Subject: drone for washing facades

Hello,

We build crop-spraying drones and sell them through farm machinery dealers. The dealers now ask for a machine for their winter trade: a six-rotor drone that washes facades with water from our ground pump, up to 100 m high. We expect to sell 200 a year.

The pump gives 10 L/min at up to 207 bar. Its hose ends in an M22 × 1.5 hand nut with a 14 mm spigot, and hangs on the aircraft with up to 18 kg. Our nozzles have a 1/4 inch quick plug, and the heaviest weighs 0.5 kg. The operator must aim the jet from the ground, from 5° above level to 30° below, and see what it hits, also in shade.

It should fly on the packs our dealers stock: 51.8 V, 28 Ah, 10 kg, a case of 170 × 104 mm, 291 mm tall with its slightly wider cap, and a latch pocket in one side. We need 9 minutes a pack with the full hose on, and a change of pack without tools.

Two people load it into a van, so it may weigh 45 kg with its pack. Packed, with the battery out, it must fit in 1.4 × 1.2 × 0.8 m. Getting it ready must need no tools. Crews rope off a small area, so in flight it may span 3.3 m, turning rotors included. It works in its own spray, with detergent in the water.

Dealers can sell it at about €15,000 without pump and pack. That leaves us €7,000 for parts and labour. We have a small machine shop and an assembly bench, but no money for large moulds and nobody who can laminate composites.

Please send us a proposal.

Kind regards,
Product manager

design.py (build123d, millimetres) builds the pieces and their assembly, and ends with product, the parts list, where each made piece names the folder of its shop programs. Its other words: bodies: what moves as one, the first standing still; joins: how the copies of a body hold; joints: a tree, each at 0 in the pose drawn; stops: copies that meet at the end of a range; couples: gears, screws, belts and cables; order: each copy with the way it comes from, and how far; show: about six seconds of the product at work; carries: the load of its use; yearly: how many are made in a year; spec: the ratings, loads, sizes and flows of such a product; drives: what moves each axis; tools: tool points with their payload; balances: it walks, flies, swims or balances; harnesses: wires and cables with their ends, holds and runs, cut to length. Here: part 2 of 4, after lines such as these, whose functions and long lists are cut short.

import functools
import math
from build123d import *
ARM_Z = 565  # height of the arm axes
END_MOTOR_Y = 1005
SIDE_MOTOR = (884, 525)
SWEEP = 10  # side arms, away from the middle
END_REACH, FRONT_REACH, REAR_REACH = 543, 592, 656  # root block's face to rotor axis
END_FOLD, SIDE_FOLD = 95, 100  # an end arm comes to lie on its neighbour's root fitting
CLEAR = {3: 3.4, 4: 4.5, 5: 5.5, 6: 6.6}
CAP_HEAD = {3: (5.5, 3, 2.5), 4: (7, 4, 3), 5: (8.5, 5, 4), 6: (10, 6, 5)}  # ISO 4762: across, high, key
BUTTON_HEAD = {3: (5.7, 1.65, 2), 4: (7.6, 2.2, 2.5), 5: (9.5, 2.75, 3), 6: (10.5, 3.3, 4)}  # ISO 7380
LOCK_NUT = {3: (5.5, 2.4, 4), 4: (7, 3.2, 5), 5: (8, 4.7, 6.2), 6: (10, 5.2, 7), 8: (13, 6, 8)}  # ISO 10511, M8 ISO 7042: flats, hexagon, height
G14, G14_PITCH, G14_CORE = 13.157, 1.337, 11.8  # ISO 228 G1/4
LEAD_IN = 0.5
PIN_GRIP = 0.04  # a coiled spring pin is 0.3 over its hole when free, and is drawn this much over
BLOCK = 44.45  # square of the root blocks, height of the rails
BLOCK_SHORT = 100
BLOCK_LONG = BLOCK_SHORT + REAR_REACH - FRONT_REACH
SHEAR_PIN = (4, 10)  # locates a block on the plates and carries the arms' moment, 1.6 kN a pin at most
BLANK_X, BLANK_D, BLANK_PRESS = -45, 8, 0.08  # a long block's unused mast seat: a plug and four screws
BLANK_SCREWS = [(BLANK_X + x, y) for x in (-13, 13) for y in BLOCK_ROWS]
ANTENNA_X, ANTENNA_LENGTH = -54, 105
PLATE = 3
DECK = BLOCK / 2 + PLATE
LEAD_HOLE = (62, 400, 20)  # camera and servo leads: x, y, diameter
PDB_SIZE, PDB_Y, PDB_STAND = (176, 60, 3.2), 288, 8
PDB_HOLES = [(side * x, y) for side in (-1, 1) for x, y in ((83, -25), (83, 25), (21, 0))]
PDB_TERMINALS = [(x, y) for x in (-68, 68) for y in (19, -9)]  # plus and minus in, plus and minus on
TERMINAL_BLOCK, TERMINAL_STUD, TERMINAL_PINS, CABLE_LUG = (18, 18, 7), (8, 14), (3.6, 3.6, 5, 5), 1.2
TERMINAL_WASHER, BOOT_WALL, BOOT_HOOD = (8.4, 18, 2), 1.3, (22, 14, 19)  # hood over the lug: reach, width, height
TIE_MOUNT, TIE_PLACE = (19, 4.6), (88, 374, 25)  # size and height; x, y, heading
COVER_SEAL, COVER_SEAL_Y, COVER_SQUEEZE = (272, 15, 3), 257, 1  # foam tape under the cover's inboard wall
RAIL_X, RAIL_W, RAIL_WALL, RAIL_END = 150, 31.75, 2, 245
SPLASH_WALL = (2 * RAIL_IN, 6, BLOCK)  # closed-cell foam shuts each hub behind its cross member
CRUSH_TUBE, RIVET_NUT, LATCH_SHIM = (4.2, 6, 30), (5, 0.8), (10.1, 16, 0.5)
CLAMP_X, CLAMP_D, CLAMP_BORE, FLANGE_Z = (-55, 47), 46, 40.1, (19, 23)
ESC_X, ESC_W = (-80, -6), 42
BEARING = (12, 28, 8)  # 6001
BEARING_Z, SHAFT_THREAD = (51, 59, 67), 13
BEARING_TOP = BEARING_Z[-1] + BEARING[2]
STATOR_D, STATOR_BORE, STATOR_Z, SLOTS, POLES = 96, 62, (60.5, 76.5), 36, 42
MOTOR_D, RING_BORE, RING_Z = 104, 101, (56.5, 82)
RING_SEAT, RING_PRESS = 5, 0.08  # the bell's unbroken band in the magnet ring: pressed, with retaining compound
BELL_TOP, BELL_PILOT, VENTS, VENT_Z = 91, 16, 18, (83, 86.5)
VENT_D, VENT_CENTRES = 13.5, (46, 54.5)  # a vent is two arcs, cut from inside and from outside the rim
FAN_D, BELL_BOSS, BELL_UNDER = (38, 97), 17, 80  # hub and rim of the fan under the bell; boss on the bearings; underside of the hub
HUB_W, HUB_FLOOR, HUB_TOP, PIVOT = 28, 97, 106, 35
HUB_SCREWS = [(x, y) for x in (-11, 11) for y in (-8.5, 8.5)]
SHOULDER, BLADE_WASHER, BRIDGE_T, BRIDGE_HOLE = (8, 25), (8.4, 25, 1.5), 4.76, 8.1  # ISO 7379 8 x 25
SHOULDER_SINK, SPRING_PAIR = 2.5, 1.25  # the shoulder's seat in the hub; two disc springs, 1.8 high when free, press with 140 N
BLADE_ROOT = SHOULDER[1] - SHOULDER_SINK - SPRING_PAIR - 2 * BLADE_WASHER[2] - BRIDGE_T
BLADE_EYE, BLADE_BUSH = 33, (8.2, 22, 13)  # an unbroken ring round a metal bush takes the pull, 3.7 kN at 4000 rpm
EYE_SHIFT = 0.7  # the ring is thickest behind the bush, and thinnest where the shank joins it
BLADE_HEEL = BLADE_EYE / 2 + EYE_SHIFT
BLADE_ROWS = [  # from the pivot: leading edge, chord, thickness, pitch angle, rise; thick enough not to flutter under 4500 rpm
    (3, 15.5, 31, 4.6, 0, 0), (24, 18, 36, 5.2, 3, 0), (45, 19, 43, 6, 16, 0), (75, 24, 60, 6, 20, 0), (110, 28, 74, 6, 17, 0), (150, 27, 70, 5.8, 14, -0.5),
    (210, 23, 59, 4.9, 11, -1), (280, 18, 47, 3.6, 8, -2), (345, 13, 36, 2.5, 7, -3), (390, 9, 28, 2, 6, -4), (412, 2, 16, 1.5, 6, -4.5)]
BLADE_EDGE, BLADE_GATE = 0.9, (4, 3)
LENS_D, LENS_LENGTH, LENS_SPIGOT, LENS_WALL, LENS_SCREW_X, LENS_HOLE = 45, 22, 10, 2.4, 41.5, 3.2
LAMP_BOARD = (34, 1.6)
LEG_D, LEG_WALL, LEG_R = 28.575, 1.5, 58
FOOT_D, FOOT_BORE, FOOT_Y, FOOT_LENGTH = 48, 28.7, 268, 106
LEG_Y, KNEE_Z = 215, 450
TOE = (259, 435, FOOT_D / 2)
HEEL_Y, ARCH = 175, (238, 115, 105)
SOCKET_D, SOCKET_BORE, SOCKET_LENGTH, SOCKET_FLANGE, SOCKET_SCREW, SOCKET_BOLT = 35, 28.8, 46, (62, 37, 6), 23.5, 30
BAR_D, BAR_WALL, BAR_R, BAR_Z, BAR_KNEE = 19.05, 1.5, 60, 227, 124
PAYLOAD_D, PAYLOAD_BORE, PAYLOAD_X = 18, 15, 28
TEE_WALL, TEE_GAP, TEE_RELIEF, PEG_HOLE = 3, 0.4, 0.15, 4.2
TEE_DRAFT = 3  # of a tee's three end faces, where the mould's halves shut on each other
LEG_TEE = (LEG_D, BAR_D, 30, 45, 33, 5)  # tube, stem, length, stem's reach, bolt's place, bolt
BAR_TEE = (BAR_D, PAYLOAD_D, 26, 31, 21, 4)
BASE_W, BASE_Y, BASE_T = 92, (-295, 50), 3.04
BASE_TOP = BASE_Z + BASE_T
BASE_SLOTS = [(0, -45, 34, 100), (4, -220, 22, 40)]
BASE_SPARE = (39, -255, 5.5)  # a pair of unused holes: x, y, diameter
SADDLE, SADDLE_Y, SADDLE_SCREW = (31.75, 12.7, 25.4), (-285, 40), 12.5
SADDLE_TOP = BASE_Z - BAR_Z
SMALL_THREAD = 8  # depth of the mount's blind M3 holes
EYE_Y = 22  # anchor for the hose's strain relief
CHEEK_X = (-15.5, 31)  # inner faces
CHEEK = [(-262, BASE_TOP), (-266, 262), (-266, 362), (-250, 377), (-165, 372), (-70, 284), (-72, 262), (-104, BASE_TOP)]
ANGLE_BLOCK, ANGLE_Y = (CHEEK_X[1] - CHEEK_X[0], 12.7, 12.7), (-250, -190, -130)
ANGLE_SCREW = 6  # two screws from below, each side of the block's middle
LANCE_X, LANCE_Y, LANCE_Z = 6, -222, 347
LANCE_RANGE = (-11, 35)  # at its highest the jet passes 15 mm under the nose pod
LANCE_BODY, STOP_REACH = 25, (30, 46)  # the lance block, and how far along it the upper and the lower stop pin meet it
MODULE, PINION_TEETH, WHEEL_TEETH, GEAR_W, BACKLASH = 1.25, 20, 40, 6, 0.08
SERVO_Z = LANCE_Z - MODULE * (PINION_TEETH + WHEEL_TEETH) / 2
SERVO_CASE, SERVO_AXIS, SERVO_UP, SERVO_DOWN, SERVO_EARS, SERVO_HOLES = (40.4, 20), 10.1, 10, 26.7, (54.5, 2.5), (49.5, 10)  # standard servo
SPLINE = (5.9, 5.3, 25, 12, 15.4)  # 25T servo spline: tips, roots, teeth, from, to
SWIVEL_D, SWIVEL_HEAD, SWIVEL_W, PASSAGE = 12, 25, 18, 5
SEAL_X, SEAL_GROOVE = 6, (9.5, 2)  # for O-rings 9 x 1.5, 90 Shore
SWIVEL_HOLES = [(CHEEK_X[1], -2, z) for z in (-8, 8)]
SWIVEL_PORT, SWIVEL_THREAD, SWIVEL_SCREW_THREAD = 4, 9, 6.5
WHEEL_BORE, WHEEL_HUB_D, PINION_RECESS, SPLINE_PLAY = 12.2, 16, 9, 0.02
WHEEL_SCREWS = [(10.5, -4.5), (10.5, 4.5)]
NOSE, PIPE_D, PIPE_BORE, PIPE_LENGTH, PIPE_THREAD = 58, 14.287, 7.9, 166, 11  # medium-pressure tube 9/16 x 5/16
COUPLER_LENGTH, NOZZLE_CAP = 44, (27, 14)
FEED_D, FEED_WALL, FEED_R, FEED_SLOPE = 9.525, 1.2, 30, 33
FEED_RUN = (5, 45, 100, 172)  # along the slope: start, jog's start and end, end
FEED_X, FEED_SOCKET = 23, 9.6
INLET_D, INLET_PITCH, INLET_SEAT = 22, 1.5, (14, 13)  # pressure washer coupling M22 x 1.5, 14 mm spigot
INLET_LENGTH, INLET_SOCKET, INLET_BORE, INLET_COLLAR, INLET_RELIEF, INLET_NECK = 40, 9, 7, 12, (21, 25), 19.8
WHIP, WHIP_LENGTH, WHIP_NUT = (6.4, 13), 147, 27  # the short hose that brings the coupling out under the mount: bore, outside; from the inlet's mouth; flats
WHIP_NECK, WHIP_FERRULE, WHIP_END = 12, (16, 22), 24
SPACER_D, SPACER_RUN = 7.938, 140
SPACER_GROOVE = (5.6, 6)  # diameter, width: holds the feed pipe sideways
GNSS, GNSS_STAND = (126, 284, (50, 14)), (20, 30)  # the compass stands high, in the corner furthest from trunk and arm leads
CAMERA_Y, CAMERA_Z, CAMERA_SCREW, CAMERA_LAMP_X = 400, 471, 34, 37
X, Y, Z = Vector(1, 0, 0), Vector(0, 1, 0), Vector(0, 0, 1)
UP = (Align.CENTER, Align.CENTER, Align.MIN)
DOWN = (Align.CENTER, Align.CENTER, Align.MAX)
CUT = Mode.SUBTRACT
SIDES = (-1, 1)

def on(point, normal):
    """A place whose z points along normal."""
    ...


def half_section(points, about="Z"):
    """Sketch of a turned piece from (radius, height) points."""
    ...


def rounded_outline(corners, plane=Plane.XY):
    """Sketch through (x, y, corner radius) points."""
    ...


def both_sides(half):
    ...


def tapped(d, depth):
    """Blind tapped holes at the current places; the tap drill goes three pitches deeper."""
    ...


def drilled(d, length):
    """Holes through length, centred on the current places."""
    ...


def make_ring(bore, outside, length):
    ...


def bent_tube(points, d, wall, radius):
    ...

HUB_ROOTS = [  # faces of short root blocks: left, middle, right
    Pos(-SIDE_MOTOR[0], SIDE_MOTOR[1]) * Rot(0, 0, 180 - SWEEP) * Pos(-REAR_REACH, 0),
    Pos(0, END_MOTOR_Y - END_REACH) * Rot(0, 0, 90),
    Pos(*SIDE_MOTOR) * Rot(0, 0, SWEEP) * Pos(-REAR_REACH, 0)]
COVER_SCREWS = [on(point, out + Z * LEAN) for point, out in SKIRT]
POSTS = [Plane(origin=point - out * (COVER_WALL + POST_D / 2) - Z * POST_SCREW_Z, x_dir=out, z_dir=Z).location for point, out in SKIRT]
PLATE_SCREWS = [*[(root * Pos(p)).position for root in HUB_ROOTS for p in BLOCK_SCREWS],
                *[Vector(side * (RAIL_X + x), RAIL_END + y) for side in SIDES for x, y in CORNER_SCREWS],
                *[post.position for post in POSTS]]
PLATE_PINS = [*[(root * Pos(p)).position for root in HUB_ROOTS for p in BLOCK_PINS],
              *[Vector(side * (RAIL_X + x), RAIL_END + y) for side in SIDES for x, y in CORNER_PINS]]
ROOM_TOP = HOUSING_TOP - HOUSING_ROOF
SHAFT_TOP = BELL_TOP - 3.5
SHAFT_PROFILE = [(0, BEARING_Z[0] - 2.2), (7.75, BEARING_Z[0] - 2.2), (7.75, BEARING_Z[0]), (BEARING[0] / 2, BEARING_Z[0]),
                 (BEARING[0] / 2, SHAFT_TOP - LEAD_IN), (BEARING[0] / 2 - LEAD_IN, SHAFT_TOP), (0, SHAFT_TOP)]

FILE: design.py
def make_motor_shaft():
    with BuildPart() as shaft:
        revolve(half_section(SHAFT_PROFILE), Axis.Z)
        with Locations((0, 0, SHAFT_TOP)):
            tapped(6, SHAFT_THREAD)
    return shaft.part


BELL_BORE, BELL_SPIGOT, BELL_RIM = BEARING[0] / 2 + 0.01, (RING_BORE + RING_PRESS) / 2, RING_Z[1] - RING_SEAT
BELL_PROFILE = [(BELL_BORE, BEARING_TOP + LEAD_IN), (BELL_BORE + LEAD_IN, BEARING_TOP), (BELL_BOSS / 2, BEARING_TOP), (BELL_BOSS / 2, BELL_RIM), (BELL_SPIGOT - LEAD_IN, BELL_RIM),
                (BELL_SPIGOT, BELL_RIM + LEAD_IN), (BELL_SPIGOT, RING_Z[1]), (MOTOR_D / 2, RING_Z[1]), (MOTOR_D / 2, BELL_TOP - 3), (MOTOR_D / 2 - 1.5, BELL_TOP - 1.5), (40, BELL_TOP),
                (BELL_PILOT / 2 - 0.03, BELL_TOP), (BELL_PILOT / 2 - 0.03, BELL_TOP + 2.5), (BELL_PILOT / 2 - LEAD_IN, BELL_TOP + 3), (CLEAR[6] / 2, BELL_TOP + 3),
                (CLEAR[6] / 2, SHAFT_TOP + 0.5), (BELL_BORE, SHAFT_TOP + 0.5)]


def make_motor_bell():
    """The rotor's cap; the vents in its rim, above the magnet ring's seat, are a radial fan."""
    with BuildPart() as bell:
        revolve(half_section(BELL_PROFILE).rotate(Axis.Z, 180 / VENTS), Axis.Z)
        for hub, z in ((BELL_BOSS, BELL_UNDER), (FAN_D[0], VENT_Z[1])):
            with BuildSketch(Plane.XY.offset(z)):
                Circle(FAN_D[1] / 2)
                Circle(hub / 2, mode=CUT)
            extrude(amount=BELL_RIM - z, mode=CUT)
        with BuildSketch(Plane.XY.offset(VENT_Z[0])):
            for radius in VENT_CENTRES:
                with PolarLocations(radius, VENTS):
                    Circle(VENT_D / 2)
        extrude(amount=VENT_Z[1] - VENT_Z[0], mode=CUT)
        with Locations(*[(x, y, BELL_TOP) for x, y in HUB_SCREWS]):
            drilled(4, 30)
    return bell.part


def make_stator():
    low, high = STATOR_Z
    with BuildPart() as stator:
        with BuildSketch(Plane.XY.offset(low)):
            Circle(STATOR_BORE / 2 + 3.5)
            with PolarLocations(40, SLOTS):
                Rectangle(14, 3)
            with PolarLocations(STATOR_D / 2 - 0.7, SLOTS):
                Rectangle(1.2, 6.4)
        extrude(amount=high - low)
        with Locations(on((0, 0, low), -Z)):
            CounterSinkHole(STATOR_BORE / 2, STATOR_BORE / 2 + LEAD_IN, counter_sink_angle=90)
    return stator.part


def make_winding():
    """The coils on the 36 teeth, and the ring of their connections below."""
    low, high = STATOR_Z
    with BuildPart() as winding:
        with Locations((0, 0, (low + high) / 2)), PolarLocations(40.75, SLOTS):
            Box(11, 5.8, high - low + 4.4)
            Box(11, 3, high - low, mode=CUT)
        with Locations((0, 0, low - 3.5)):
            add(make_ring(71, 84, 1.5))
    return winding.part


def make_magnet_ring():
    with BuildPart() as ring:
        with Locations((0, 0, RING_Z[0])):
            Cylinder(MOTOR_D / 2, RING_Z[1] - RING_Z[0], align=UP)
        with Locations((0, 0, RING_Z[1])):
            CounterSinkHole(RING_BORE / 2, RING_BORE / 2 + 0.4, counter_sink_angle=90)
        with Locations((0, 0, STATOR_Z[0])), PolarLocations(STATOR_D / 2 + 1.6, POLES):
            Box(2.2, 6, STATOR_Z[1] - STATOR_Z[0], align=UP)
    return ring.part


ESC_Z = ROOM_TOP - 9  # height of its leads


def make_speed_controller():
    """Heat spreader, twelve transistors, board, two capacitors, and the potted end where the leads leave."""
    length, mid = ESC_X[1] - ESC_X[0], sum(ESC_X) / 2
    with BuildPart() as esc:
        with Locations((mid, 0, ROOM_TOP)):
            Box(length, ESC_W, 1.5, align=DOWN)
            with GridLocations(10, 20, 6, 2):
                Box(8, 11, 4, align=DOWN)
        with Locations((mid, 0, ROOM_TOP - 4)):
            Box(length, ESC_W, 1.6, align=DOWN)
            with Locations((12, 0)):
                Box(10, 10, 3, align=DOWN)
        with Locations(*[on((mid - 16, side * 11, ROOM_TOP - 10.4), X) for side in SIDES]):
            Cylinder(5, 32)
        with Locations((ESC_X[1] - 4, 0, ROOM_TOP)):
            Box(8, ESC_W, 15, align=DOWN)
    return esc.part


def make_propeller_hub():
    with BuildPart() as hub:
        with BuildSketch(Plane.XY.offset(BELL_TOP)):
            SlotCenterToCenter(2 * PIVOT, HUB_W)
        extrude(amount=HUB_TOP - BELL_TOP)
        with Locations((0, 0, HUB_FLOOR)):
            Box(2 * PIVOT - HUB_W, HUB_W, 20, align=UP, mode=CUT)
            with Locations(*HUB_SCREWS):
                drilled(CLEAR[4], 20)
            with GridLocations(2 * PIVOT, 0, 2, 1):
                drilled(6, 40)
        with Locations((0, 0, HUB_TOP)), GridLocations(2 * PIVOT, 0, 2, 1):
            drilled(SHOULDER[0] + 0.03, 2 * SHOULDER_SINK)
        with Locations(on((0, 0, BELL_TOP), -Z)):
            CounterSinkHole(BELL_PILOT / 2, BELL_PILOT / 2 + LEAD_IN, counter_sink_angle=90)
    return hub.part


def make_propeller_bridge():
    with BuildPart() as bridge:
        with BuildSketch() as outline:
            Rectangle(2 * PIVOT, HUB_W - 8)
            with GridLocations(2 * PIVOT, 0, 2, 1):
                Circle(HUB_W / 2 - 1)
            fillet([v for v in outline.vertices() if abs(v.X) < PIVOT], 8)
            with GridLocations(2 * PIVOT, 0, 2, 1):
                Circle(BRIDGE_HOLE / 2, mode=CUT)
            SlotOverall(34, 7, mode=CUT)
        extrude(amount=BRIDGE_T)
    return bridge.part


def blade_point(row, share, face, hand):
    """A point of a blade section, share of the chord behind the leading edge; face 1 is the back, -1 the belly, 0 the camber line."""
    x, lead, chord, thick, angle, rise = row
    y = lead - share * chord
    half = 5 * thick * (0.2969 * math.sqrt(share) - 0.126 * share - 0.3516 * share ** 2 + 0.2843 * share ** 3 - 0.1036 * share ** 4) + share * BLADE_EDGE / 2  # NACA four-digit
    if x < 30:  # the shank fills out to a slab
        half += (1 - angle / 15) * (share * BLADE_EDGE / 2 + (thick - share * BLADE_EDGE) / 2 * math.sqrt(1 - (2 * share - 1) ** 6) - half)
    camber = 0.1 * chord * share * (1 - share) * min(angle / 6, 1)
    return Vector(x, hand * y, rise + y * math.tan(math.radians(angle)) + camber + face * half)


@functools.cache
def blade_body(hand):
    """A blade along +x from its pivot; hand 1 turns anticlockwise."""
    shares = (0.02, 0.08, 0.2, 0.36, 0.55, 0.74, 0.9, 1)
    sections = []
    for row in BLADE_ROWS:
        points = [*[blade_point(row, s, 1, hand) for s in reversed(shares)], blade_point(row, 0, 0, hand), *[blade_point(row, s, -1, hand) for s in shares]]
        sections.append(Face(Wire([Edge.make_spline(points, parameters=list(range(len(points)))), Edge.make_line(points[-1], points[0])])))
    eye, rim, half = BLADE_BUSH[1] / 2, BLADE_EYE / 2, BLADE_ROOT / 2
    with BuildPart() as blade:
        loft(sections)
        ring = half_section([(0, -half), (rim - 0.1, -half), (rim, 0), (rim - 0.1, half), (0, half)]).rotate(Axis.Z, 140)
        revolve(Pos(-EYE_SHIFT, 0) * ring, Axis((-EYE_SHIFT, 0, 0), Z))
        Cylinder(eye, BLADE_ROOT, rotation=(0, 0, 140), mode=CUT)
        with Locations((0.8 - BLADE_HEEL, 0)):  # land of the gate
            Box(2, *BLADE_GATE)
    return blade.part


def make_blade_ccw():
    return blade_body(1)


def make_blade_cw():
    with BuildPart() as blade:
        mirror(blade_body(1), Plane.XZ)
    return blade.part


LENS_R = LENS_D / 2
LENS_OUTSIDE = [(0, -LENS_SPIGOT, 0), (CLAMP_BORE / 2 - 0.35, -LENS_SPIGOT, 0), (CLAMP_BORE / 2 - 0.2, 0, 0), (LENS_R, 0, 0), (LENS_R - 0.1, 3, 0), (LENS_R - 1.7, 3, 0),
                (LENS_R - 2.6, LENS_LENGTH - 2, 9), (0, LENS_LENGTH, 0)]
LENS_INSIDE = [(0, -LENS_SPIGOT, 0), (LAMP_BOARD[0] / 2 + 0.45, -LENS_SPIGOT, 0), (LAMP_BOARD[0] / 2 - 0.1, LENS_LENGTH - 2 - LENS_WALL, 6.5), (0, LENS_LENGTH - LENS_WALL, 0)]
LAMP_SEAT = 6


def lens_outside():
    """The lens's outer form along z, with the hose spout that hangs below it (+x)."""
    with BuildPart() as form:
        revolve(rounded_outline(LENS_OUTSIDE, Plane.XZ).rotate(Axis.Z, 180), Axis.Z)
        with BuildSketch():
            with Locations((28.5, 0)):
                RectangleRounded(19, 16, 3)
        extrude(amount=12, taper=2)
    return form.part


def lens_inside():
    """The hollows of lens and spout, less the three ribs that the lamp board lies on."""
    with BuildPart() as room:
        revolve(rounded_outline(LENS_INSIDE, Plane.XZ), Axis.Z)
        with BuildSketch(Plane.XY.offset(LAMP_SEAT)):
            with PolarLocations(LAMP_BOARD[0] / 2, 3, 60):
                Rectangle(4, 1.4)
        extrude(amount=LENS_LENGTH - LAMP_SEAT, taper=-1, mode=CUT)
        with BuildSketch():
            with Locations((28, 0)):
                RectangleRounded(15.4, 11.6, 1)
        extrude(amount=12 - LENS_WALL, taper=2)
    return room.part


def make_lamp_lens():
    with BuildPart() as lens:
        add(lens_outside())
        add(lens_inside(), mode=CUT)
        with Locations(on((0, 0, LENS_SCREW_X - CLAMP_X[1]), Y)):
            drilled(LENS_HOLE, LENS_D)
    return lens.part


def make_lamp_board():
    with BuildPart() as board:
        Cylinder(LAMP_BOARD[0] / 2, LAMP_BOARD[1], align=UP)
    return board.part


# ======================================================================== Landing gear
RAIL_UNDER = ARM_Z - BLOCK / 2
KNEE = Vector(RAIL_X, LEG_Y, KNEE_Z)
LEG_HALF = [(RAIL_X, LEG_Y, RAIL_UNDER - SOCKET_FLANGE[2]), tuple(KNEE), TOE, (TOE[0], HEEL_Y, TOE[2]), ARCH]
LEG_PATH = [*LEG_HALF, *[(x, -y, z) for x, y, z in reversed(LEG_HALF)]]
SHIN = (Vector(TOE) - KNEE).normalized()
BAR_Y = LEG_Y + SHIN.Y * (BAR_Z - KNEE_Z) / SHIN.Z  # a crossbar lies in the plane of its two shins, and meets each squarely
BAR_BEND = Vector(BAR_KNEE, BAR_Y, BAR_Z)
TEE_POINT = KNEE + SHIN * (BAR_BEND - KNEE).dot(SHIN)
TEE_STEM = (BAR_BEND - TEE_POINT).normalized()
BAR_PATH = both_sides([tuple(TEE_POINT + TEE_STEM * (LEG_D / 2 + 1)), tuple(BAR_BEND)])
LEG_TEES = [Plane(origin=(side * TEE_POINT.X, TEE_POINT.Y, TEE_POINT.Z), x_dir=(side * TEE_STEM.X, TEE_STEM.Y, TEE_STEM.Z), z_dir=X.cross(SHIN)).location for side in SIDES]
LEG_PEGS = [LEG_TEES[1], Rot(0, 0, 180) * LEG_TEES[0]]
BAR_TEES = [Pos(side * PAYLOAD_X, BAR_Y, BAR_Z) * Rot(0, 0, -90) for side in SIDES]


def make_leg_loop():
    with BuildPart() as leg:
        add(bent_tube(LEG_PATH, LEG_D, LEG_WALL, LEG_R))
        with Locations(*[on((RAIL_X, side * LEG_Y, RAIL_UNDER - SOCKET_BOLT), X) for side in SIDES]):
            drilled(CLEAR[5], SOCKET_D)
        with Locations(*LEG_PEGS):
            drilled(PEG_HOLE, SOCKET_D)
    return leg.part


def make_crossbar():
    with BuildPart() as bar:
        add(bent_tube(BAR_PATH, BAR_D, BAR_WALL, BAR_R))
        with Locations(*[tee * Pos(LEG_TEE[4], 0) for tee in LEG_TEES]):
            drilled(CLEAR[LEG_TEE[5]], 2 * BAR_D)
        with Locations(*BAR_TEES):
            drilled(PEG_HOLE, 2 * BAR_D)
    return bar.part


def make_leg_socket():
    """Drawn flange down."""
    with BuildPart() as socket:
        with BuildSketch():
            RectangleRounded(*SOCKET_FLANGE[:2], 10)
            with GridLocations(2 * SOCKET_SCREW, 0, 2, 1):
                Circle(CLEAR[5] / 2, mode=CUT)
        extrude(amount=SOCKET_FLANGE[2])
        Cylinder(SOCKET_D / 2, SOCKET_LENGTH, align=UP)
        with Locations((0, 0, SOCKET_LENGTH)):
            CounterSinkHole(SOCKET_BORE / 2, SOCKET_BORE / 2 + LEAD_IN, SOCKET_LENGTH - SOCKET_FLANGE[2], 90)
        with Locations(on((0, 0, SOCKET_BOLT), Y)):
            drilled(CLEAR[5], 2 * SOCKET_D)
    return socket.part


def tee_outside(tube, stem, length, reach, bolt_x, bolt):
    """Half a tee as a solid: the tube runs along y, the stem along +x, the parting face is TEE_GAP above their axes."""
    with BuildPart() as form:
        Cylinder(tube / 2 + TEE_WALL, 2 * length, rotation=(90, 0, 0))
        with Locations(Plane(origin=(0, 0, 0), x_dir=-Z, z_dir=X)):
            Cylinder(stem / 2 + TEE_WALL, 2 * reach, align=UP)
        with Locations((bolt_x, 0)):
            Cone(bolt + 1.5, bolt + 0.8, stem / 2 + TEE_WALL + 0.3, align=UP)
        with BuildSketch(Plane.XY.offset(TEE_GAP)):
            Rectangle(2 * reach, length)
        extrude(amount=tube, taper=TEE_DRAFT, mode=Mode.INTERSECT)
    return form.part


def tee_inside(tube, stem, length, reach, bolt_x, bolt):
    """The stem's seat bears only at its mouth, so that the bolt levers the halves onto the tube."""
    with BuildPart() as room:
        Cylinder(tube / 2, 2 * length, rotation=(90, 0, 0))
        with Locations(Plane(origin=(0, 0, 0), x_dir=-Z, z_dir=X)):
            Cone(stem / 2 + TEE_RELIEF, stem / 2 - TEE_RELIEF, 2 * reach, align=UP)
        with Locations((bolt_x, 0)):
            Cylinder(CLEAR[bolt] / 2, tube, align=UP)
        with Locations((0, 0, tube / 2)):  # the peg that locates the tee on its tube
            Cone(PEG_HOLE / 2 - 0.25, PEG_HOLE / 2 - 0.05, 4, mode=CUT)
    return room.part


def tee_half(sizes):
    with BuildPart() as half:
        add(tee_outside(*sizes))
        add(tee_inside(*sizes), mode=CUT)
    return half.part


def make_leg_tee_half():
    return tee_half(LEG_TEE)


def make_bar_tee_half():
    return tee_half(BAR_TEE)


def make_foot():
    return make_ring(FOOT_BORE, FOOT_D, FOOT_LENGTH)


PAYLOAD_LENGTH = 2 * int(BAR_Y - BAR_D / 2 - 0.5)


def make_payload_tube():
    with BuildPart() as tube:
        with BuildSketch(Plane.XZ):
            Circle(PAYLOAD_D / 2)
            Circle(PAYLOAD_BORE / 2, mode=CUT)
        extrude(amount=PAYLOAD_LENGTH / 2, both=True)
        with GridLocations(0, 2 * (BAR_Y - BAR_TEE[4]), 1, 2):
            drilled(CLEAR[BAR_TEE[5]], 2 * PAYLOAD_D)
        with Locations(*[(0, y, -PAYLOAD_D / 2) for y in SADDLE_Y]):  # for the saddles' pins
            drilled(PEG_HOLE, PAYLOAD_D)
    return tube.part


# ======================================================================== Lance mount
LANCE = Pos(LANCE_X, LANCE_Y, LANCE_Z)
FEED = Pos(0, LANCE_Y, LANCE_Z) * Rot(-FEED_SLOPE, 0, 0)  # +y runs down the feed pipe
FEED_PATH = [(x, y, 0) for x, y in zip((FEED_X, FEED_X, 0, 0), FEED_RUN)]
SERVO = Plane(origin=(CHEEK_X[0] - PLATE - SERVO_EARS[1], LANCE_Y, SERVO_Z), x_dir=Z, z_dir=X).location
SERVO_MID = SERVO_AXIS - SERVO_CASE[0] / 2
SERVO_SCREWS = [(SERVO_MID + a * SERVO_HOLES[0] / 2, b * SERVO_HOLES[1] / 2) for a in SIDES for b in SIDES]
SPACERS = [*[(FEED * Pos(0, SPACER_RUN, side * (SPACER_D + math.sqrt(FEED_D ** 2 - SPACER_GROOVE[1] ** 2)) / 2)).position for side in SIDES], Vector(0, -170, 360)]  # two of them trap the feed pipe
SWIVEL_SCREWS = [(FEED * Pos(p)).position for p in SWIVEL_HOLES]
ANGLES = [Pos(sum(CHEEK_X) / 2, y, BASE_TOP + ANGLE_BLOCK[2] / 2) for y in ANGLE_Y]
STOP_PINS = [(LANCE * Rot(angle, 0, 0) * Pos(-LANCE_X, -reach, -side * (LANCE_BODY + SPACER_D) / 2)).position for angle, reach, side in zip(LANCE_RANGE, STOP_REACH, SIDES)]
CHEEK_HOLES = [(p.Y, p.Z) for p in (*SPACERS, *STOP_PINS, *[block.position for block in ANGLES])]
SADDLES = [Pos(side * PAYLOAD_X, y, BAR_Z) for side in SIDES for y in SADDLE_Y]


def make_mount_base():
    with BuildPart() as base:
        with BuildSketch():
            with Locations((0, sum(BASE_Y) / 2)):
                RectangleRounded(BASE_W, BASE_Y[1] - BASE_Y[0], 4)
            for x, y, width, length in BASE_SLOTS:
                with Locations((x, y)):
                    RectangleRounded(width, length, 8, mode=CUT)
            with Locations(*[(s.position.X + side * SADDLE_SCREW, s.position.Y) for s in SADDLES for side in SIDES],
                           *[(a.position.X + side * ANGLE_SCREW, a.position.Y) for a in ANGLES for side in SIDES]):
                Circle(CLEAR[3] / 2, mode=CUT)
            with Locations(*[(side * BASE_SPARE[0], BASE_SPARE[1]) for side in SIDES]):
                Circle(BASE_SPARE[2] / 2, mode=CUT)
            with Locations((0, EYE_Y)):
                Circle(CLEAR[6] / 2, mode=CUT)
        extrude(amount=BASE_T)
    return base.part


def make_saddle():
    """Seats hard on the base plate, and presses a payload tube into a rubber pad under it; a pin in its floor takes the hose's pull."""
    with BuildPart() as saddle:
        with Locations((0, 0, SADDLE_TOP)):
            Box(*SADDLE, align=DOWN)
            with GridLocations(2 * SADDLE_SCREW, 0, 2, 1):
                tapped(3, SMALL_THREAD)
        with BuildSketch(Plane.XZ):
            with Locations((0, 10)):
                SlotCenterToCenter(20, PAYLOAD_D, rotation=90)
        extrude(amount=SADDLE[1], both=True, mode=CUT)
        drilled(SHEAR_PIN[0], 2 * SADDLE[2])
    return saddle.part


def make_angle_block():
    with BuildPart() as block:
        Box(*ANGLE_BLOCK)
        with GridLocations(2 * ANGLE_SCREW, 0, 2, 1):
            drilled(3, 20)
        with Locations(*[on((side * ANGLE_BLOCK[0] / 2, 0, 0), X * side) for side in SIDES]):
            tapped(3, SMALL_THREAD)
    return block.part


def cheek():
    """Outline and holes common to both cheeks, drawn flat: x is the product's y, y its z."""
    with BuildPart() as plate:
        extrude(rounded_outline([(y, z, 6 * (z > BASE_TOP)) for y, z in CHEEK]), PLATE, dir=Z)
        with Locations(*CHEEK_HOLES):
            drilled(CLEAR[3], 10)
    return plate.part


def make_servo_cheek():
    with BuildPart() as plate:
        add(cheek())
        with BuildSketch():
            with Locations((LANCE_Y, LANCE_Z)):
                Circle(SWIVEL_D / 2)
            with Locations((LANCE_Y, SERVO_Z + SERVO_MID)):
                RectangleRounded(SERVO_CASE[1] + 1, SERVO_CASE[0] + 1, 2.2)
            with Locations(*[(LANCE_Y + b, SERVO_Z + a) for a, b in SERVO_SCREWS]):
                Circle(CLEAR[3] / 2)
        extrude(amount=PLATE, mode=CUT)
    return plate.part


def make_feed_cheek():
    with BuildPart() as plate:
        add(cheek())
        with Locations(*[(p.Y, p.Z) for p in SWIVEL_SCREWS]):
            drilled(CLEAR[3], 10)
    return plate.part


def make_stop_pin():
    length = CHEEK_X[1] - CHEEK_X[0]
    with BuildPart() as pin:
        Cylinder(SPACER_D / 2, length, align=UP)
        with Locations(on((0, 0, 0), -Z), (0, 0, length)):
            tapped(3, SMALL_THREAD)
    return pin.part


def make_cheek_spacer():
    with BuildPart() as spacer:
        add(make_stop_pin())
        with Locations((0, 0, -CHEEK_X[0] - SPACER_GROOVE[1] / 2)):
            add(make_ring(SPACER_GROOVE[0], 2 * SPACER_D, SPACER_GROOVE[1]), mode=CUT)
    return spacer.part


JOURNAL = SWIVEL_D / 2 - 0.02
SWIVEL_GROOVES = [(LANCE_X - SEAL_X, *SEAL_GROOVE), (LANCE_X, 9, 5), (LANCE_X + SEAL_X, *SEAL_GROOVE)]  # middle, diameter, width: seal, water, seal
SWIVEL_END, SWIVEL_SHOULDER, SWIVEL_PASSAGE_END = CHEEK_X[0] - PLATE - 0.5, LANCE_X + SWIVEL_W / 2 + 0.1, FEED_X + 3
SWIVEL_PROFILE = [(0, SWIVEL_END), (JOURNAL - 0.4, SWIVEL_END), (JOURNAL, SWIVEL_END + 1),
                  *[p for x, d, w in SWIVEL_GROOVES for p in ((JOURNAL, x - w / 2), (d / 2, x - w / 2), (d / 2, x + w / 2), (JOURNAL, x + w / 2))],
                  (JOURNAL, SWIVEL_SHOULDER), (SWIVEL_HEAD / 2, SWIVEL_SHOULDER), (SWIVEL_HEAD / 2, CHEEK_X[1]), (0, CHEEK_X[1])]


def make_swivel_pin():
    """The lance's axle and rotary union: water enters the head and leaves between the two seals."""
    with BuildPart() as pin:
        revolve(half_section(SWIVEL_PROFILE, "X").rotate(Axis.X, 90), Axis.X)
        with Locations(on((SWIVEL_END, 0, 0), -X)):
            Cylinder(PASSAGE / 2, SWIVEL_PASSAGE_END - SWIVEL_END, align=DOWN, mode=CUT)
            Cylinder(3, SWIVEL_THREAD, align=DOWN, mode=CUT)  # M6 for the sealing screw
        with Locations(on((LANCE_X, 0, 0), Y)):
            drilled(SWIVEL_PORT, SWIVEL_HEAD)
        with Locations(on((FEED_X, 0, 0), Y)):
            Cylinder(SWIVEL_PORT / 2, SWIVEL_HEAD, align=UP, mode=CUT)
        with Locations(on(FEED_PATH[0], Y)):
            Cylinder(FEED_SOCKET / 2, SWIVEL_HEAD, align=UP, mode=CUT)
        with Locations(*[on(p, X) for p in SWIVEL_HOLES]):
            tapped(3, SWIVEL_SCREW_THREAD)
    return pin.part


PORT_THREAD, PORT_FLOOR = PIPE_THREAD + 2.5 - NOSE, PIPE_THREAD + 6.5 - NOSE
BLOCK_PROFILE = [(G14 / 2, -NOSE), (9.5, -NOSE), (10.5, 1 - NOSE), (10.5, 16 - NOSE), (LANCE_BODY / 2, 20 - NOSE), (LANCE_BODY / 2, 15), (11.5, 16), (0, 16), (0, 0), (PASSAGE / 2, 0),
                 (PASSAGE / 2, PORT_FLOOR), (G14_CORE / 2, PORT_FLOOR), (G14_CORE / 2, PORT_THREAD), (G14 / 2, PORT_THREAD)]


def make_lance_block():
    """Turns on the swivel pin; drawn along z, nose down, with the pin's bore along x."""
    with BuildPart() as block:
        revolve(half_section(BLOCK_PROFILE).rotate(Axis.Z, 90), Axis.Z)
        with GridLocations(SWIVEL_W + 10, 0, 2, 1):
            Box(10, 30, 60, mode=CUT)
        with Locations(*[on((side * SWIVEL_W / 2, 0, 0), X * side) for side in SIDES]):
            CounterSinkHole(SWIVEL_D / 2, SWIVEL_D / 2 + LEAD_IN, SWIVEL_W / 2, 90)
        with Locations(*[on((0, z, y), X) for y, z in WHEEL_SCREWS]):
            drilled(3, 2 * SWIVEL_W)
    return block.part


def gear_outline(teeth):
    """Involute spur teeth, 20 degrees, with a tooth on +x."""
    pitch = MODULE * teeth / 2
    base, root, tip = pitch * math.cos(math.radians(20)), pitch - 1.25 * MODULE, pitch + MODULE

    def flank(radius, side, k):
        roll = [math.acos(base / max(r, base)) for r in (pitch, radius)]
        half = (math.pi * MODULE / 2 - BACKLASH) / (2 * pitch) + math.tan(roll[0]) - roll[0] - math.tan(roll[1]) + roll[1]
        return Vector(radius, 0).rotate(Axis.Z, 360 * k / teeth + side * math.degrees(half))

    radii = [max(base, root) + (tip - max(base, root)) * share for share in (0, 0.2, 0.55, 1)]
    edges = []
    for k in range(teeth):
        edges += [Edge.make_spline([flank(r, side, k) for r in radii]) for side in SIDES]
        edges += [Edge.make_line(flank(tip, -1, k), flank(tip, 1, k)), Edge.make_line(flank(root, 1, k), flank(root, -1, k + 1))]
        edges += [Edge.make_line(flank(root, side, k), flank(base, side, k)) for side in SIDES if root < base]
    return Face(Wire(edges))


WHEEL_HUB = LANCE_X - SWIVEL_W / 2 - CHEEK_X[0] - 0.1


def make_tilt_wheel():
    with BuildPart() as wheel:
        extrude(gear_outline(WHEEL_TEETH), GEAR_W, dir=Z)
        Cylinder(WHEEL_HUB_D / 2, WHEEL_HUB, align=UP)
        drilled(WHEEL_BORE, 40)
        with Locations(*WHEEL_SCREWS):
            drilled(3.2, 40)
    return wheel.part


def spline_points(play=0):
    return [Vector(SPLINE[k % 2] / 2 + play, 0).rotate(Axis.Z, 180 * k / SPLINE[2]) for k in range(2 * SPLINE[2])]


PINION_WEB = SPLINE[4] - SPLINE[3] + 0.1


def make_tilt_pinion():
    with BuildPart() as pinion:
        extrude(gear_outline(PINION_TEETH), GEAR_W, dir=Z)
        with BuildSketch():
            Polygon(*spline_points(SPLINE_PLAY), align=None)
        extrude(amount=GEAR_W, mode=CUT)
        with Locations((0, 0, PINION_WEB)):
            Cylinder(PINION_RECESS / 2, GEAR_W, align=UP, mode=CUT)
    return pinion.part

PIPE_PROFILE = [(PIPE_BORE / 2, 0), (G14 / 2 - 1, 0), (G14 / 2, 1), (G14 / 2, PIPE_THREAD + 5), (PIPE_D / 2, PIPE_THREAD + 6),
                (PIPE_D / 2, PIPE_LENGTH - PIPE_THREAD - 6), (G14 / 2, PIPE_LENGTH - PIPE_THREAD - 5), (G14 / 2, PIPE_LENGTH - 1), (G14 / 2 - 1, PIPE_LENGTH), (PIPE_BORE / 2, PIPE_LENGTH)]


def make_lance_pipe():
    with BuildPart() as pipe:
        revolve(half_section(PIPE_PROFILE), Axis.Z)
    return pipe.part


def make_feed_pipe():
    return bent_tube(FEED_PATH, FEED_D, FEED_WALL, FEED_R)


INLET_PROFILE = [(FEED_SOCKET / 2, 0), (7, 0), (8, 1), (8, INLET_COLLAR), (11.5, INLET_COLLAR), (12.5, INLET_COLLAR + 1), (12.5, INLET_RELIEF[0]), (INLET_NECK / 2, INLET_RELIEF[0]),
                 (INLET_NECK / 2, INLET_RELIEF[1]), (INLET_D / 2, INLET_RELIEF[1]), (INLET_D / 2, INLET_LENGTH - 1), (INLET_D / 2 - 1, INLET_LENGTH),
                 (INLET_SEAT[0] / 2 + 0.8, INLET_LENGTH), (INLET_SEAT[0] / 2, INLET_LENGTH - 1.5), (INLET_SEAT[0] / 2, INLET_LENGTH - INLET_SEAT[1]),
                 (INLET_BORE / 2, INLET_LENGTH - INLET_SEAT[1]), (INLET_BORE / 2, INLET_SOCKET), (FEED_SOCKET / 2, INLET_SOCKET)]


def make_hose_inlet():
    with BuildPart() as inlet:
        revolve(half_section(INLET_PROFILE).rotate(Axis.Z, 90), Axis.Z)
        with Locations((0, 0, INLET_COLLAR - 1)), GridLocations(INLET_D + 10, 0, 2, 1):  # spanner flats
            Box(10, 30, INLET_RELIEF[0] - INLET_COLLAR + 2, align=UP, mode=CUT)
    return inlet.part


def make_whip_union():
    """Nut, spigot and crimped ferrule, drawn as one; z = 0 is the inlet's mouth."""
    bore, hose, ferrule, end = WHIP[0] / 2, WHIP[1] / 2, WHIP_FERRULE[0] / 2, WHIP_NECK + WHIP_FERRULE[1]
    with BuildPart() as union:
        with BuildSketch(Plane.XY.offset(6)):
            RegularPolygon(WHIP_NUT / 2, 6, major_radius=False)
        extrude(amount=-18)
        Cylinder(INLET_D / 2, 12, align=DOWN, mode=CUT)
        revolve(half_section([(bore, -11), (INLET_SEAT[0] / 2 - 1, -11), (INLET_SEAT[0] / 2, -10), (INLET_SEAT[0] / 2, WHIP_NECK - 2), (ferrule, WHIP_NECK - 2),
                              (ferrule, end), (hose, end), (hose, WHIP_NECK), (bore, WHIP_NECK)]), Axis.Z)  # the spigot's O-ring is left off
    return union.part


def make_whip_coupling():
    """Takes the ground hose's hand nut, M22 x 1.5 with a 14 mm spigot; z = 0 is its mouth."""
    bore, hose, ferrule, end = WHIP[0] / 2, WHIP[1] / 2, WHIP_FERRULE[0] / 2, -WHIP_END - WHIP_FERRULE[1]
    seat, depth = INLET_SEAT[0] / 2, INLET_SEAT[1]
    with BuildPart() as coupling:
        revolve(half_section([(bore, -depth), (seat, -depth), (seat, -1.5), (seat + 0.8, 0), (INLET_D / 2 - 1, 0), (INLET_D / 2, -1), (INLET_D / 2, -16), (ferrule, -16),
                              (ferrule, end), (hose, end), (hose, -WHIP_END), (bore, -WHIP_END)]), Axis.Z)
        with BuildSketch(Plane.XY.offset(-16)):
            RegularPolygon(9.5, 6, major_radius=False)
            Circle(bore, mode=CUT)
        extrude(amount=-7)
    return coupling.part


def make_quick_coupler():
    with BuildPart() as coupler:
        with BuildSketch():
            RegularPolygon(9.5, 6, major_radius=False)
        extrude(amount=14)
        revolve(half_section([(0, 14), (9, 14), (9, 20), (11.5, 21), (11.5, 27), (10.5, 28), (10.5, 34), (11.5, 35), (11.5, 41), (9, 42), (9, COUPLER_LENGTH), (0, COUPLER_LENGTH)]), Axis.Z)
        revolve(half_section([(0, 0), (G14 / 2, 0), (G14 / 2, 12), (3.5, 12), (3.5, 26), (5.9, 26),
                              (5.9, 34), (5.5, 34.4), (5.5, 36.6), (5.9, 37), (5.9, COUPLER_LENGTH), (0, COUPLER_LENGTH)]), Axis.Z, mode=CUT)  # its locking balls as a ring
    return coupler.part


def make_nozzle():
    """1/4 inch quick plug with a 1.1 mm orifice; z = 0 is the coupler's mouth."""
    with BuildPart() as nozzle:
        revolve(half_section([(2.5, -18), (5.2, -18), (5.9, -17), (5.9, -10), (5.5, -9.6), (5.5, -7.4), (5.9, -7), (5.9, 4), (4.5, 4), (4.5, 17), (0.55, 17), (0.55, 15), (2.5, 12)]), Axis.Z)
    return nozzle.part


def make_nozzle_cap():
    with BuildPart() as cap:
        with BuildSketch(Plane.XY.offset(4)):
            Circle(NOZZLE_CAP[0] / 2)
            with PolarLocations(NOZZLE_CAP[0] / 2 + 2.5, 8):
                Circle(3.5, mode=CUT)
        extrude(amount=NOZZLE_CAP[1])
        with Locations((0, 0, 4 + NOZZLE_CAP[1])):
            CounterBoreHole(4.5, 7, 3)
    return cap.part


def make_servo_case():
    with BuildPart() as case:
        with BuildSketch(Plane.XY.offset(-SERVO_DOWN)):
            with Locations((SERVO_MID, 0)):
                RectangleRounded(*SERVO_CASE, 2)
        extrude(amount=SERVO_UP + SERVO_DOWN)
        with BuildSketch():
            with Locations((SERVO_MID, 0)):
                RectangleRounded(SERVO_EARS[0], SERVO_CASE[1], 1.6)
            with Locations(*SERVO_SCREWS):
                Circle(2.2, mode=CUT)
        extrude(amount=SERVO_EARS[1])
        for z in (-3, 6 - SERVO_DOWN):  # seams of lid and floor
            with BuildSketch(Plane.XY.offset(z)):
                with Locations((SERVO_MID, 0)):
                    Rectangle(50, 30)
                    RectangleRounded(SERVO_CASE[0] - 0.6, SERVO_CASE[1] - 0.6, 2, mode=CUT)
            extrude(amount=0.4, mode=CUT)
        with Locations((0, 0, SERVO_UP)):
            Cylinder(6.5, 1.6, align=UP)
            drilled(SPLINE[0] + 0.06, 8)
    return case.part


def make_servo_output():
    with BuildPart() as output:
        with Locations((0, 0, SPLINE[3])):
            Cylinder(SPLINE[0] / 2, SPLINE[3] - SERVO_UP + 4, align=DOWN)
        with BuildSketch(Plane.XY.offset(SPLINE[3])):
            Polygon(*spline_points(-0.01), align=None)
        extrude(amount=SPLINE[4] - SPLINE[3])
        with Locations((0, 0, SPLINE[4])):
            Hole(1.5, 7)
    return output.part


# ======================================================================== Bought electronics
SOCKETS = {"JST PA": (2, 2.2, 5.5, 4.5), "JST VH": (3.96, 0.2, 8.7, 7)}  # latching: pitch, width beyond the pins, height, depth
CONTROLLER_PORTS = {  # mouth, way out, socket, pins
    "rear": ((-28, -24, 7), -Y, "JST PA", 4), "front": ((-13, -24, 7), -Y, "JST PA", 4), "servo": ((3, -24, 7), -Y, "JST PA", 2),
    "radio": ((20, -24, 7), -Y, "JST PA", 5), "power": ((-36, -14, 9), -X, "JST PA", 6), "gnss": ((36, -14, 14), X, "JST PA", 4)}
POWER_PORTS = {"controller": ((18, 17, 9), X, "JST PA", 6)}
RECEIVER_PORTS = {"controller": ((-20, 16, 8), -X, "JST PA", 5), "camera": ((-8, 27, 9), Y, "JST PA", 5)}
REGULATOR_PORTS = {"controller": ((-6.5, 20, 7), Y, "JST PA", 2), "servo": ((4, 20, 6.5), Y, "JST VH", 3)}


def electronics_case(size, ports):
    with BuildPart() as case:
        with BuildSketch():
            RectangleRounded(*size[:2], 3)
        extrude(amount=size[2])
        chamfer(case.edges().group_by(Axis.Z)[-1], 1.2)
        for mouth, out, socket, pins in ports.values():
            pitch, beyond, height, depth = SOCKETS[socket]
            with Locations(Plane(origin=mouth, x_dir=Z.cross(out), z_dir=out)):
                Box(pitch * pins + beyond, height, depth, align=DOWN, mode=CUT)
    return case.part


def make_gnss():
    with BuildPart() as puck:
        Cylinder(GNSS[2][0] / 2, GNSS[2][1], align=UP)
        fillet(puck.edges().group_by(Axis.Z)[-1], 5)
    return puck.part


def make_compass_stand():
    foot, height = GNSS_STAND[0] / 2, GNSS_STAND[1]
    with BuildPart() as stand:
        revolve(half_section([(0, 0), (foot, 0), (foot, 2), (4, 4), (4, height - 4), (1.5 * foot, height - 2), (1.5 * foot, height), (0, height)]), Axis.Z)
    return stand.part


def make_antenna():
    with BuildPart() as antenna:
        revolve(half_section([(0, -4), (3, -4), (3, 0), (4.5, 0), (4.5, 14), (3.8, 18), (3.4, ANTENNA_LENGTH - 2), (2, ANTENNA_LENGTH), (0, ANTENNA_LENGTH)]), Axis.Z)
    return antenna.part


CAMERA_DROP = ARM_Z - DECK - CAMERA_Z


def make_camera_mount():
    """Flange, servo case and fork, about the tilt axis; the camera looks along +y."""
    with BuildPart() as mount:
        with BuildSketch(Plane.XY.offset(CAMERA_DROP)):
            RectangleRounded(2 * CAMERA_SCREW + 12, 30, 6)
            with GridLocations(2 * CAMERA_SCREW, 0, 2, 1):
                Circle(CLEAR[3] / 2, mode=CUT)
        extrude(amount=-3)
        with BuildSketch(Plane.XY.offset(CAMERA_DROP)):
            RectangleRounded(52, 30, 4)
        extrude(amount=34 - CAMERA_DROP)
        for side in SIDES:
            with BuildSketch(Plane.YZ.offset(side * 19)):
                with Locations((0, 19)):
                    SlotCenterToCenter(38, 10, rotation=90)
                Circle(2.53, mode=CUT)
            extrude(amount=1.5, both=True)
    return mount.part


def make_camera_head():
    with BuildPart() as head:
        with BuildSketch(Plane.XZ.offset(-10)):  # lamp bar
            SlotCenterToCenter(2 * CAMERA_LAMP_X, 28)
        extrude(amount=-12)
        fillet(head.edges().group_by(Axis.Y)[-1], 2)
        with BuildSketch(Plane.XZ.offset(12)):
            with Locations((0, 3)):
                RectangleRounded(34.6, 38, 6)
        extrude(amount=-32)
        with Locations(on((0, 0, 0), X)):
            Cylinder(2.5, 42)
        with Locations(on((0, 22, 0), Y)):  # lens barrel
            Cylinder(9, 8)
        with Locations(on((0, 26, 0), Y)):
            drilled(12, 3)
        with Locations(*[on((side * CAMERA_LAMP_X, 22, 0), Y) for side in SIDES]):
            drilled(17, 6)
    return head.part


def make_camera_lamp():
    with BuildPart() as lamp:
        Cylinder(8.5, 4, align=UP)
        fillet(lamp.edges().group_by(Axis.Z)[-1], 1)
    return lamp.part


# ======================================================================== Standard parts
def make_screw(kind, d, length):
    across, high, key = (CAP_HEAD if kind == "Cap" else BUTTON_HEAD)[d]
    with BuildPart() as screw:
        with BuildSketch(Plane.XZ):
            with BuildLine():
                rim = (across / 2, high * (0.9 if kind == "Cap" else 0.15))
                crown = (across * 0.45 if kind == "Cap" else key * 0.62, high)
                Polyline(crown, (0, high), (0, -length), (d * 0.39, -length), (d / 2, d * 0.12 - length), (d / 2, 0), (across / 2, 0), rim)
                if kind == "Cap":
                    Line(rim, crown)
                else:
                    RadiusArc(crown, rim, across * 0.6)
            make_face()
        revolve(axis=Axis.Z)
        with BuildSketch(Plane.XY.offset(high)):
            RegularPolygon(key / 2, 6, major_radius=False)
        extrude(amount=-0.55 * high, mode=CUT)
    return screw.part


def make_lock_nut(d):
    flats, hexagon, height = LOCK_NUT[d]
    with BuildPart() as nut:
        with BuildSketch():
            RegularPolygon(flats / 2, 6, major_radius=False)
        extrude(amount=hexagon)
        Cylinder(flats * 0.46, height, align=UP)
        drilled(d, 3 * height)
    return nut.part


def make_shoulder_screw():
    r, length = SHOULDER[0] / 2, SHOULDER[1]
    with BuildPart() as screw:
        revolve(half_section([(0, -11), (2.4, -11), (3, -10.4), (3, -2.6), (2.3, -2.6), (2.3, 0), (r, 0), (r, length), (6.5, length), (6.5, length + 5), (6, length + 5.5), (0, length + 5.5)]), Axis.Z)
        with BuildSketch(Plane.XY.offset(length + 5.5)):
            RegularPolygon(2, 6, major_radius=False)
        extrude(amount=-3.3, mode=CUT)
    return screw.part


def make_spring_pin(d, length):
    with BuildPart() as pin:
        Cylinder((d + PIN_GRIP) / 2, length, align=UP)
        chamfer(pin.edges().filter_by(GeomType.CIRCLE), 0.4)
        Hole(d / 4)  # its coils as one wall
    return pin.part


def make_bearing_ring(bore, outside):
    with BuildPart() as ring:
        add(make_ring(bore, outside, BEARING[2]))
        chamfer(ring.edges().filter_by(GeomType.CIRCLE), 0.3)
    return ring.part


def make_standoff():
    with BuildPart() as standoff:
        with BuildSketch():
            RegularPolygon(2.75, 6, major_radius=False)
            Circle(1.5, mode=CUT)
        extrude(amount=PDB_STAND)
    return standoff.part


STUD_TOP = TERMINAL_BLOCK[2] + TERMINAL_STUD[1]


def make_power_terminal():
    with BuildPart() as terminal:
        Box(*TERMINAL_BLOCK, align=UP)
        Cylinder(TERMINAL_STUD[0] / 2, STUD_TOP, align=UP)
        chamfer(terminal.edges().group_by(Axis.Z)[-1], 0.5)
        with GridLocations(*TERMINAL_PINS):
            Box(1.1, 1.1, 4.5, align=DOWN)
    return terminal.part


def make_terminal_boot():
    """Grips the nut's corners, and covers block, stud and lug; the cable leaves toward +x."""
    reach, width, height = BOOT_HOOD
    skirt, shoulder, grip = TERMINAL_BLOCK[0] + 0.4, TERMINAL_BLOCK[2] + 4, 7.3
    with BuildPart() as boot:
        for wall, mode in ((BOOT_WALL, Mode.ADD), (0, CUT)):
            Box(skirt + 2 * wall, skirt + 2 * wall, shoulder + wall, align=UP, mode=mode)
            Cylinder(grip + wall, STUD_TOP + wall, align=UP, mode=mode)
            with BuildSketch(Plane.YZ):
                SlotOverall(2 * (height + wall), width + 2 * wall, rotation=90)
            extrude(amount=reach, mode=mode)
        with Locations((0, 0, shoulder)):
            add(make_ring(2 * grip, 2 * (grip + BOOT_WALL), STUD_TOP - shoulder))
        split(bisect_by=Plane.XY.offset(2))
    return boot.part


def make_pad(size):
    with BuildPart() as pad:
        Box(*size, align=UP)
    return pad.part


def make_hole_plug():
    r = (BLANK_D + BLANK_PRESS) / 2
    with BuildPart() as plug:
        revolve(half_section([(0, -5), (r - 0.5, -5), (r, -4), (r, 0), (r + 1.5, 0), (r + 1, 0.8), (0, 1.2)]), Axis.Z)
    return plug.part


def make_tie_mount():
    size, height = TIE_MOUNT
    with BuildPart() as mount:
        Box(size, size, 1.6, align=UP)
        Box(9, 5, height, align=UP)
        with Locations((0, 0, 1.6)):
            Box(5, size, 1.8, align=UP, mode=CUT)
    return mount.part


def make_grommet(hole, bore, flange, panel):
    with BuildPart() as grommet:
        revolve(half_section([(bore / 2, 2), (flange / 2, 2), (flange / 2, 0), (hole / 2, 0), (hole / 2, -panel), (flange / 2, -panel), (flange / 2, -panel - 2), (bore / 2, -panel - 2)]), Axis.Z)
    return grommet.part


def make_o_ring(bore, cord):
    with BuildPart() as ring:
        Torus((bore + cord) / 2, cord / 2)
    return ring.part


def make_blade_spring():
    """Two disc springs, rim on rim, drawn as one."""
    with BuildPart() as pair:
        revolve(half_section([(4.1, 0), (4.6, 0), (8, SPRING_PAIR / 2 - 0.4), (8, SPRING_PAIR / 2 + 0.4), (4.6, SPRING_PAIR), (4.1, SPRING_PAIR),
                              (4.1, SPRING_PAIR - 0.4), (7.5, SPRING_PAIR / 2), (4.1, 0.4)]), Axis.Z)
    return pair.part


def make_rivet_nut():
    r, flange = RIVET_NUT[0] / 2, RIVET_NUT[1]
    with BuildPart() as nut:
        revolve(half_section([(1.5, -6.5), (r, -6.5), (r, 0), (3.75, 0), (3.75, flange), (1.5, flange)]), Axis.Z)  # its bulge behind the wall is left off
    return nut.part


def make_eye_bolt():
    with BuildPart() as bolt:
        Cylinder(3, 12, align=DOWN)
        Cylinder(8, 5, align=UP)
        with Locations((0, 0, 14)):
            Torus(11, 3, rotation=(90, 0, 0))
    return bolt.part


# ======================================================================== Where the copies go, and in which order
places, bodies, joins, joints, stops, drives = {}, {"frame": []}, [], [], [], []


def way(frame, vector):
    """A direction of that frame, in the product's."""
    return (frame * Pos(vector)).position - frame.position


def spot(frame, *point):
    return (frame * Pos(*point)).position


def place(piece, *locations, body="frame"):
    """Adds copies of a piece to a body, and gives their names."""
    known = places.setdefault(piece, [])
    names = [f"{piece}-{len(known) + k + 1}" for k in range(len(locations))]
    known += locations
    bodies.setdefault(body, []).extend(names)
    return names


def put(names, come=Z, travel=60, **more):
    return {"put": names, "from": come, "travel": travel, **more}


def fit(piece, locations, travel, body="frame"):
    """Steps that bring each copy in along its own z."""
    steps = {}
    for name, location in zip(place(piece, *locations, body=body), locations):
        come = way(location, Z)
        steps.setdefault(tuple(round(v, 3) for v in come), put([], come, travel))["put"].append(name)
    return list(steps.values())


def screws(kind, d, length, locations, body="frame"):
    # Each screw in tapped metal is set with medium threadlocker, which is not listed under joins
    return fit(f"{kind} screw M{d}x{length}", locations, length + 2, body)


def nuts(d, locations):
    return fit(f"Lock nut M{d}", locations, 3 * d)


def bolts(kind, d, length, grip, locations):
    return [*screws(kind, d, length, locations), *nuts(d, [head * Pos(0, 0, -grip) * FLIP for head in locations])]


def group(name, steps):
    return {"group": name, "steps": steps}


def both_walls(frame, xs, radius):
    """Places for screw heads on both sides of an arm."""
    return [frame * on((x, side * radius, 0), Y * side) for x in xs for side in SIDES]


FLIP, ABOUT = Rot(180, 0, 0), Rot(0, 0, 180)
REAR = Pos(0, 0, ARM_Z)
FRONT = REAR * ABOUT
ARMS = [  # hub, socket on its board, motor, heading, reach, tube, fold (negative: clockwise)
    (FRONT, 1, (0, -END_MOTOR_Y), -90, END_REACH, "End arm tube", END_FOLD),
    (FRONT, 0, (SIDE_MOTOR[0], -SIDE_MOTOR[1]), -SWEEP, FRONT_REACH, "Front arm tube", SIDE_FOLD),
    (REAR, 2, SIDE_MOTOR, SWEEP, REAR_REACH, "Rear arm tube", -SIDE_FOLD),
    (REAR, 1, (0, END_MOTOR_Y), 90, END_REACH, "End arm tube", END_FOLD),
    (REAR, 0, (-SIDE_MOTOR[0], SIDE_MOTOR[1]), 180 - SWEEP, REAR_REACH, "Rear arm tube", SIDE_FOLD),
    (FRONT, 2, (-SIDE_MOTOR[0], -SIDE_MOTOR[1]), 180 + SWEEP, FRONT_REACH, "Front arm tube", -SIDE_FOLD)]
PODS = [Pos(*motor, ARM_Z) * Rot(0, 0, heading) for _, _, motor, heading, *_ in ARMS]
ROOTS = [pod * Pos(-arm[4], 0) * Rot(180 * (arm[6] < 0), 0, 0) for pod, arm in zip(PODS, ARMS)]
LONG_ROOTS = [root * Pos(BLOCK_LONG - BLOCK_SHORT, 0) for root in HUB_ROOTS[::2]]
PDB_Z = PDB_STAND - BLOCK / 2
TERMINALS = [Pos(x, PDB_Y + y, PDB_Z + PDB_SIZE[2]) for x, y in PDB_TERMINALS]
TIE_MOUNTS = [Pos(side * TIE_PLACE[0], TIE_PLACE[1], -BLOCK / 2) * Rot(0, 0, 90 - side * (90 - TIE_PLACE[2])) for side in SIDES]


def hub_number(hub):
    return 1 if hub is FRONT else 2


def root_block_of(hub, socket):
    if hub is REAR:
        return f"Short root block-{socket + 2}"
    return "Short root block-1" if socket == 1 else f"Long root block-{socket // 2 + 1}"


def build_hub(name, hub, long_sides):
    corners = place("Corner block", *[hub * Pos(side * RAIL_X, RAIL_END) * Rot(0, 90 - 90 * side, 0) for side in SIDES])
    place("Short root block", *[hub * root for root in (HUB_ROOTS[1:2] if long_sides else HUB_ROOTS)])
    place("Long root block", *[hub * root for root in LONG_ROOTS if long_sides])
    blocks = [*[root_block_of(hub, socket) for socket in range(len(HUB_ROOTS))], *corners]
    plate, board = place("Lower plate", hub * Pos(0, 0, -DECK)), place("Distribution board", hub * Pos(0, PDB_Y, PDB_Z))
    mounts, studs = place("Tie mount", *[hub * mount for mount in TIE_MOUNTS]), place("Power terminal", *[hub * stud for stud in TERMINALS])
    lower, upper = (place("Shear pin", *[hub * Pos(p + Z * z) for p in PLATE_PINS]) for z in (-DECK, DECK - SHEAR_PIN[1]))
    grommet = place("Plate grommet" if hub is FRONT else "Blind grommet", hub * on((*LEAD_HOLE[:2], -DECK), -Z))
    joins.extend([*[[mount, *plate, "glue"] for mount in mounts], *[[stud, *board, "solder"] for stud in studs], [*grommet, *plate, "snap"]])
    for pins, sheet in ((lower, "Lower plate"), (upper, "Upper plate")):
        joins.extend([pin, piece, "press"] for k, pin in enumerate(pins) for piece in (blocks[k // 2], f"{sheet}-{hub_number(hub)}"))
    return [
        group(name + " board", [put(board), put(studs)]),  # then varnished, with sockets and studs masked
        group(name, [
            put(plate), put(lower),
            put([*blocks, *mounts, *place("Cover post", *[hub * post for post in POSTS]), *place("Standoff", *[hub * Pos(x, PDB_Y + y, -BLOCK / 2) for x, y in PDB_HOLES])]),
            *screws("Button", 4, 10, [hub * on(p - Z * DECK, -Z) for p in PLATE_SCREWS]),
            *screws("Button", 3, 6, [hub * on((x, PDB_Y + y, -DECK), -Z) for x, y in PDB_HOLES]),
            put(upper), put([f"@{name} board"]),
            *screws("Button", 3, 6, [hub * Pos(x, PDB_Y + y, PDB_Z + PDB_SIZE[2]) for x, y in PDB_HOLES]), put(grommet, -Z, 10)])]


def close_hub(hub):
    lugs = [CABLE_LUG] * 2 + [CABLE_LUG if hub is REAR else 0] * 2  # the front board's second pair is spare
    seats = [hub * stud * Pos(0, 0, TERMINAL_BLOCK[2] + lug) for stud, lug in zip(TERMINALS, lugs)]
    locks = place("Terminal nut", *[seat * Pos(0, 0, TERMINAL_WASHER[2]) for seat in seats])
    boots = place("Terminal boot", *[hub * stud * Rot(0, 0, 180 * (stud.position.X < 0)) for stud in TERMINALS])
    joins.extend([boot, nut, "press"] for boot, nut in zip(boots, locks))
    return [put(place("Terminal washer", *seats)), put(locks), put(boots), put(place("Upper plate", hub * Pos(0, 0, BLOCK / 2))),
            *screws("Cap", 4, 10, [hub * Pos(p + Z * DECK) for p in PLATE_SCREWS])]


def fit_splash_wall(hub, member):
    wall = place("Splash wall", hub * Pos(0, RAIL_END + SPLASH_WALL[1] / 2, -BLOCK / 2))
    joins.append([*wall, member, "glue"])
    return {"put": wall, "path": [way(hub, Y * 4), Z * 60]}


def fit_long_blocks():
    """The antennas under the front hub's long blocks, and the blanks on them."""
    roots = [FRONT * root for root in LONG_ROOTS]
    joins.extend([f"Hole plug-{k}", f"Long root block-{k}", "press"] for k in (1, 2))
    return [*fit("Antenna", [root * on((ANTENNA_X, 0, -BLOCK / 2), -Z) for root in roots], 20), *fit("Hole plug", [root * Pos(BLANK_X, 0, BLOCK / 2) for root in roots], 10),
            *screws("Button", 3, 6, [root * Pos(x, y, BLOCK / 2) for root in roots for x, y in BLANK_SCREWS])]


def fit_cover(hub):
    seal = place("Cover seal", hub * Pos(0, COVER_SEAL_Y, DECK))
    joins.append([*seal, f"Upper plate-{hub_number(hub)}", "glue"])
    return [put(seal), put(place("Cover", hub), Z, 140), *screws("Button", 4, 10, [hub * screw for screw in COVER_SCREWS])]
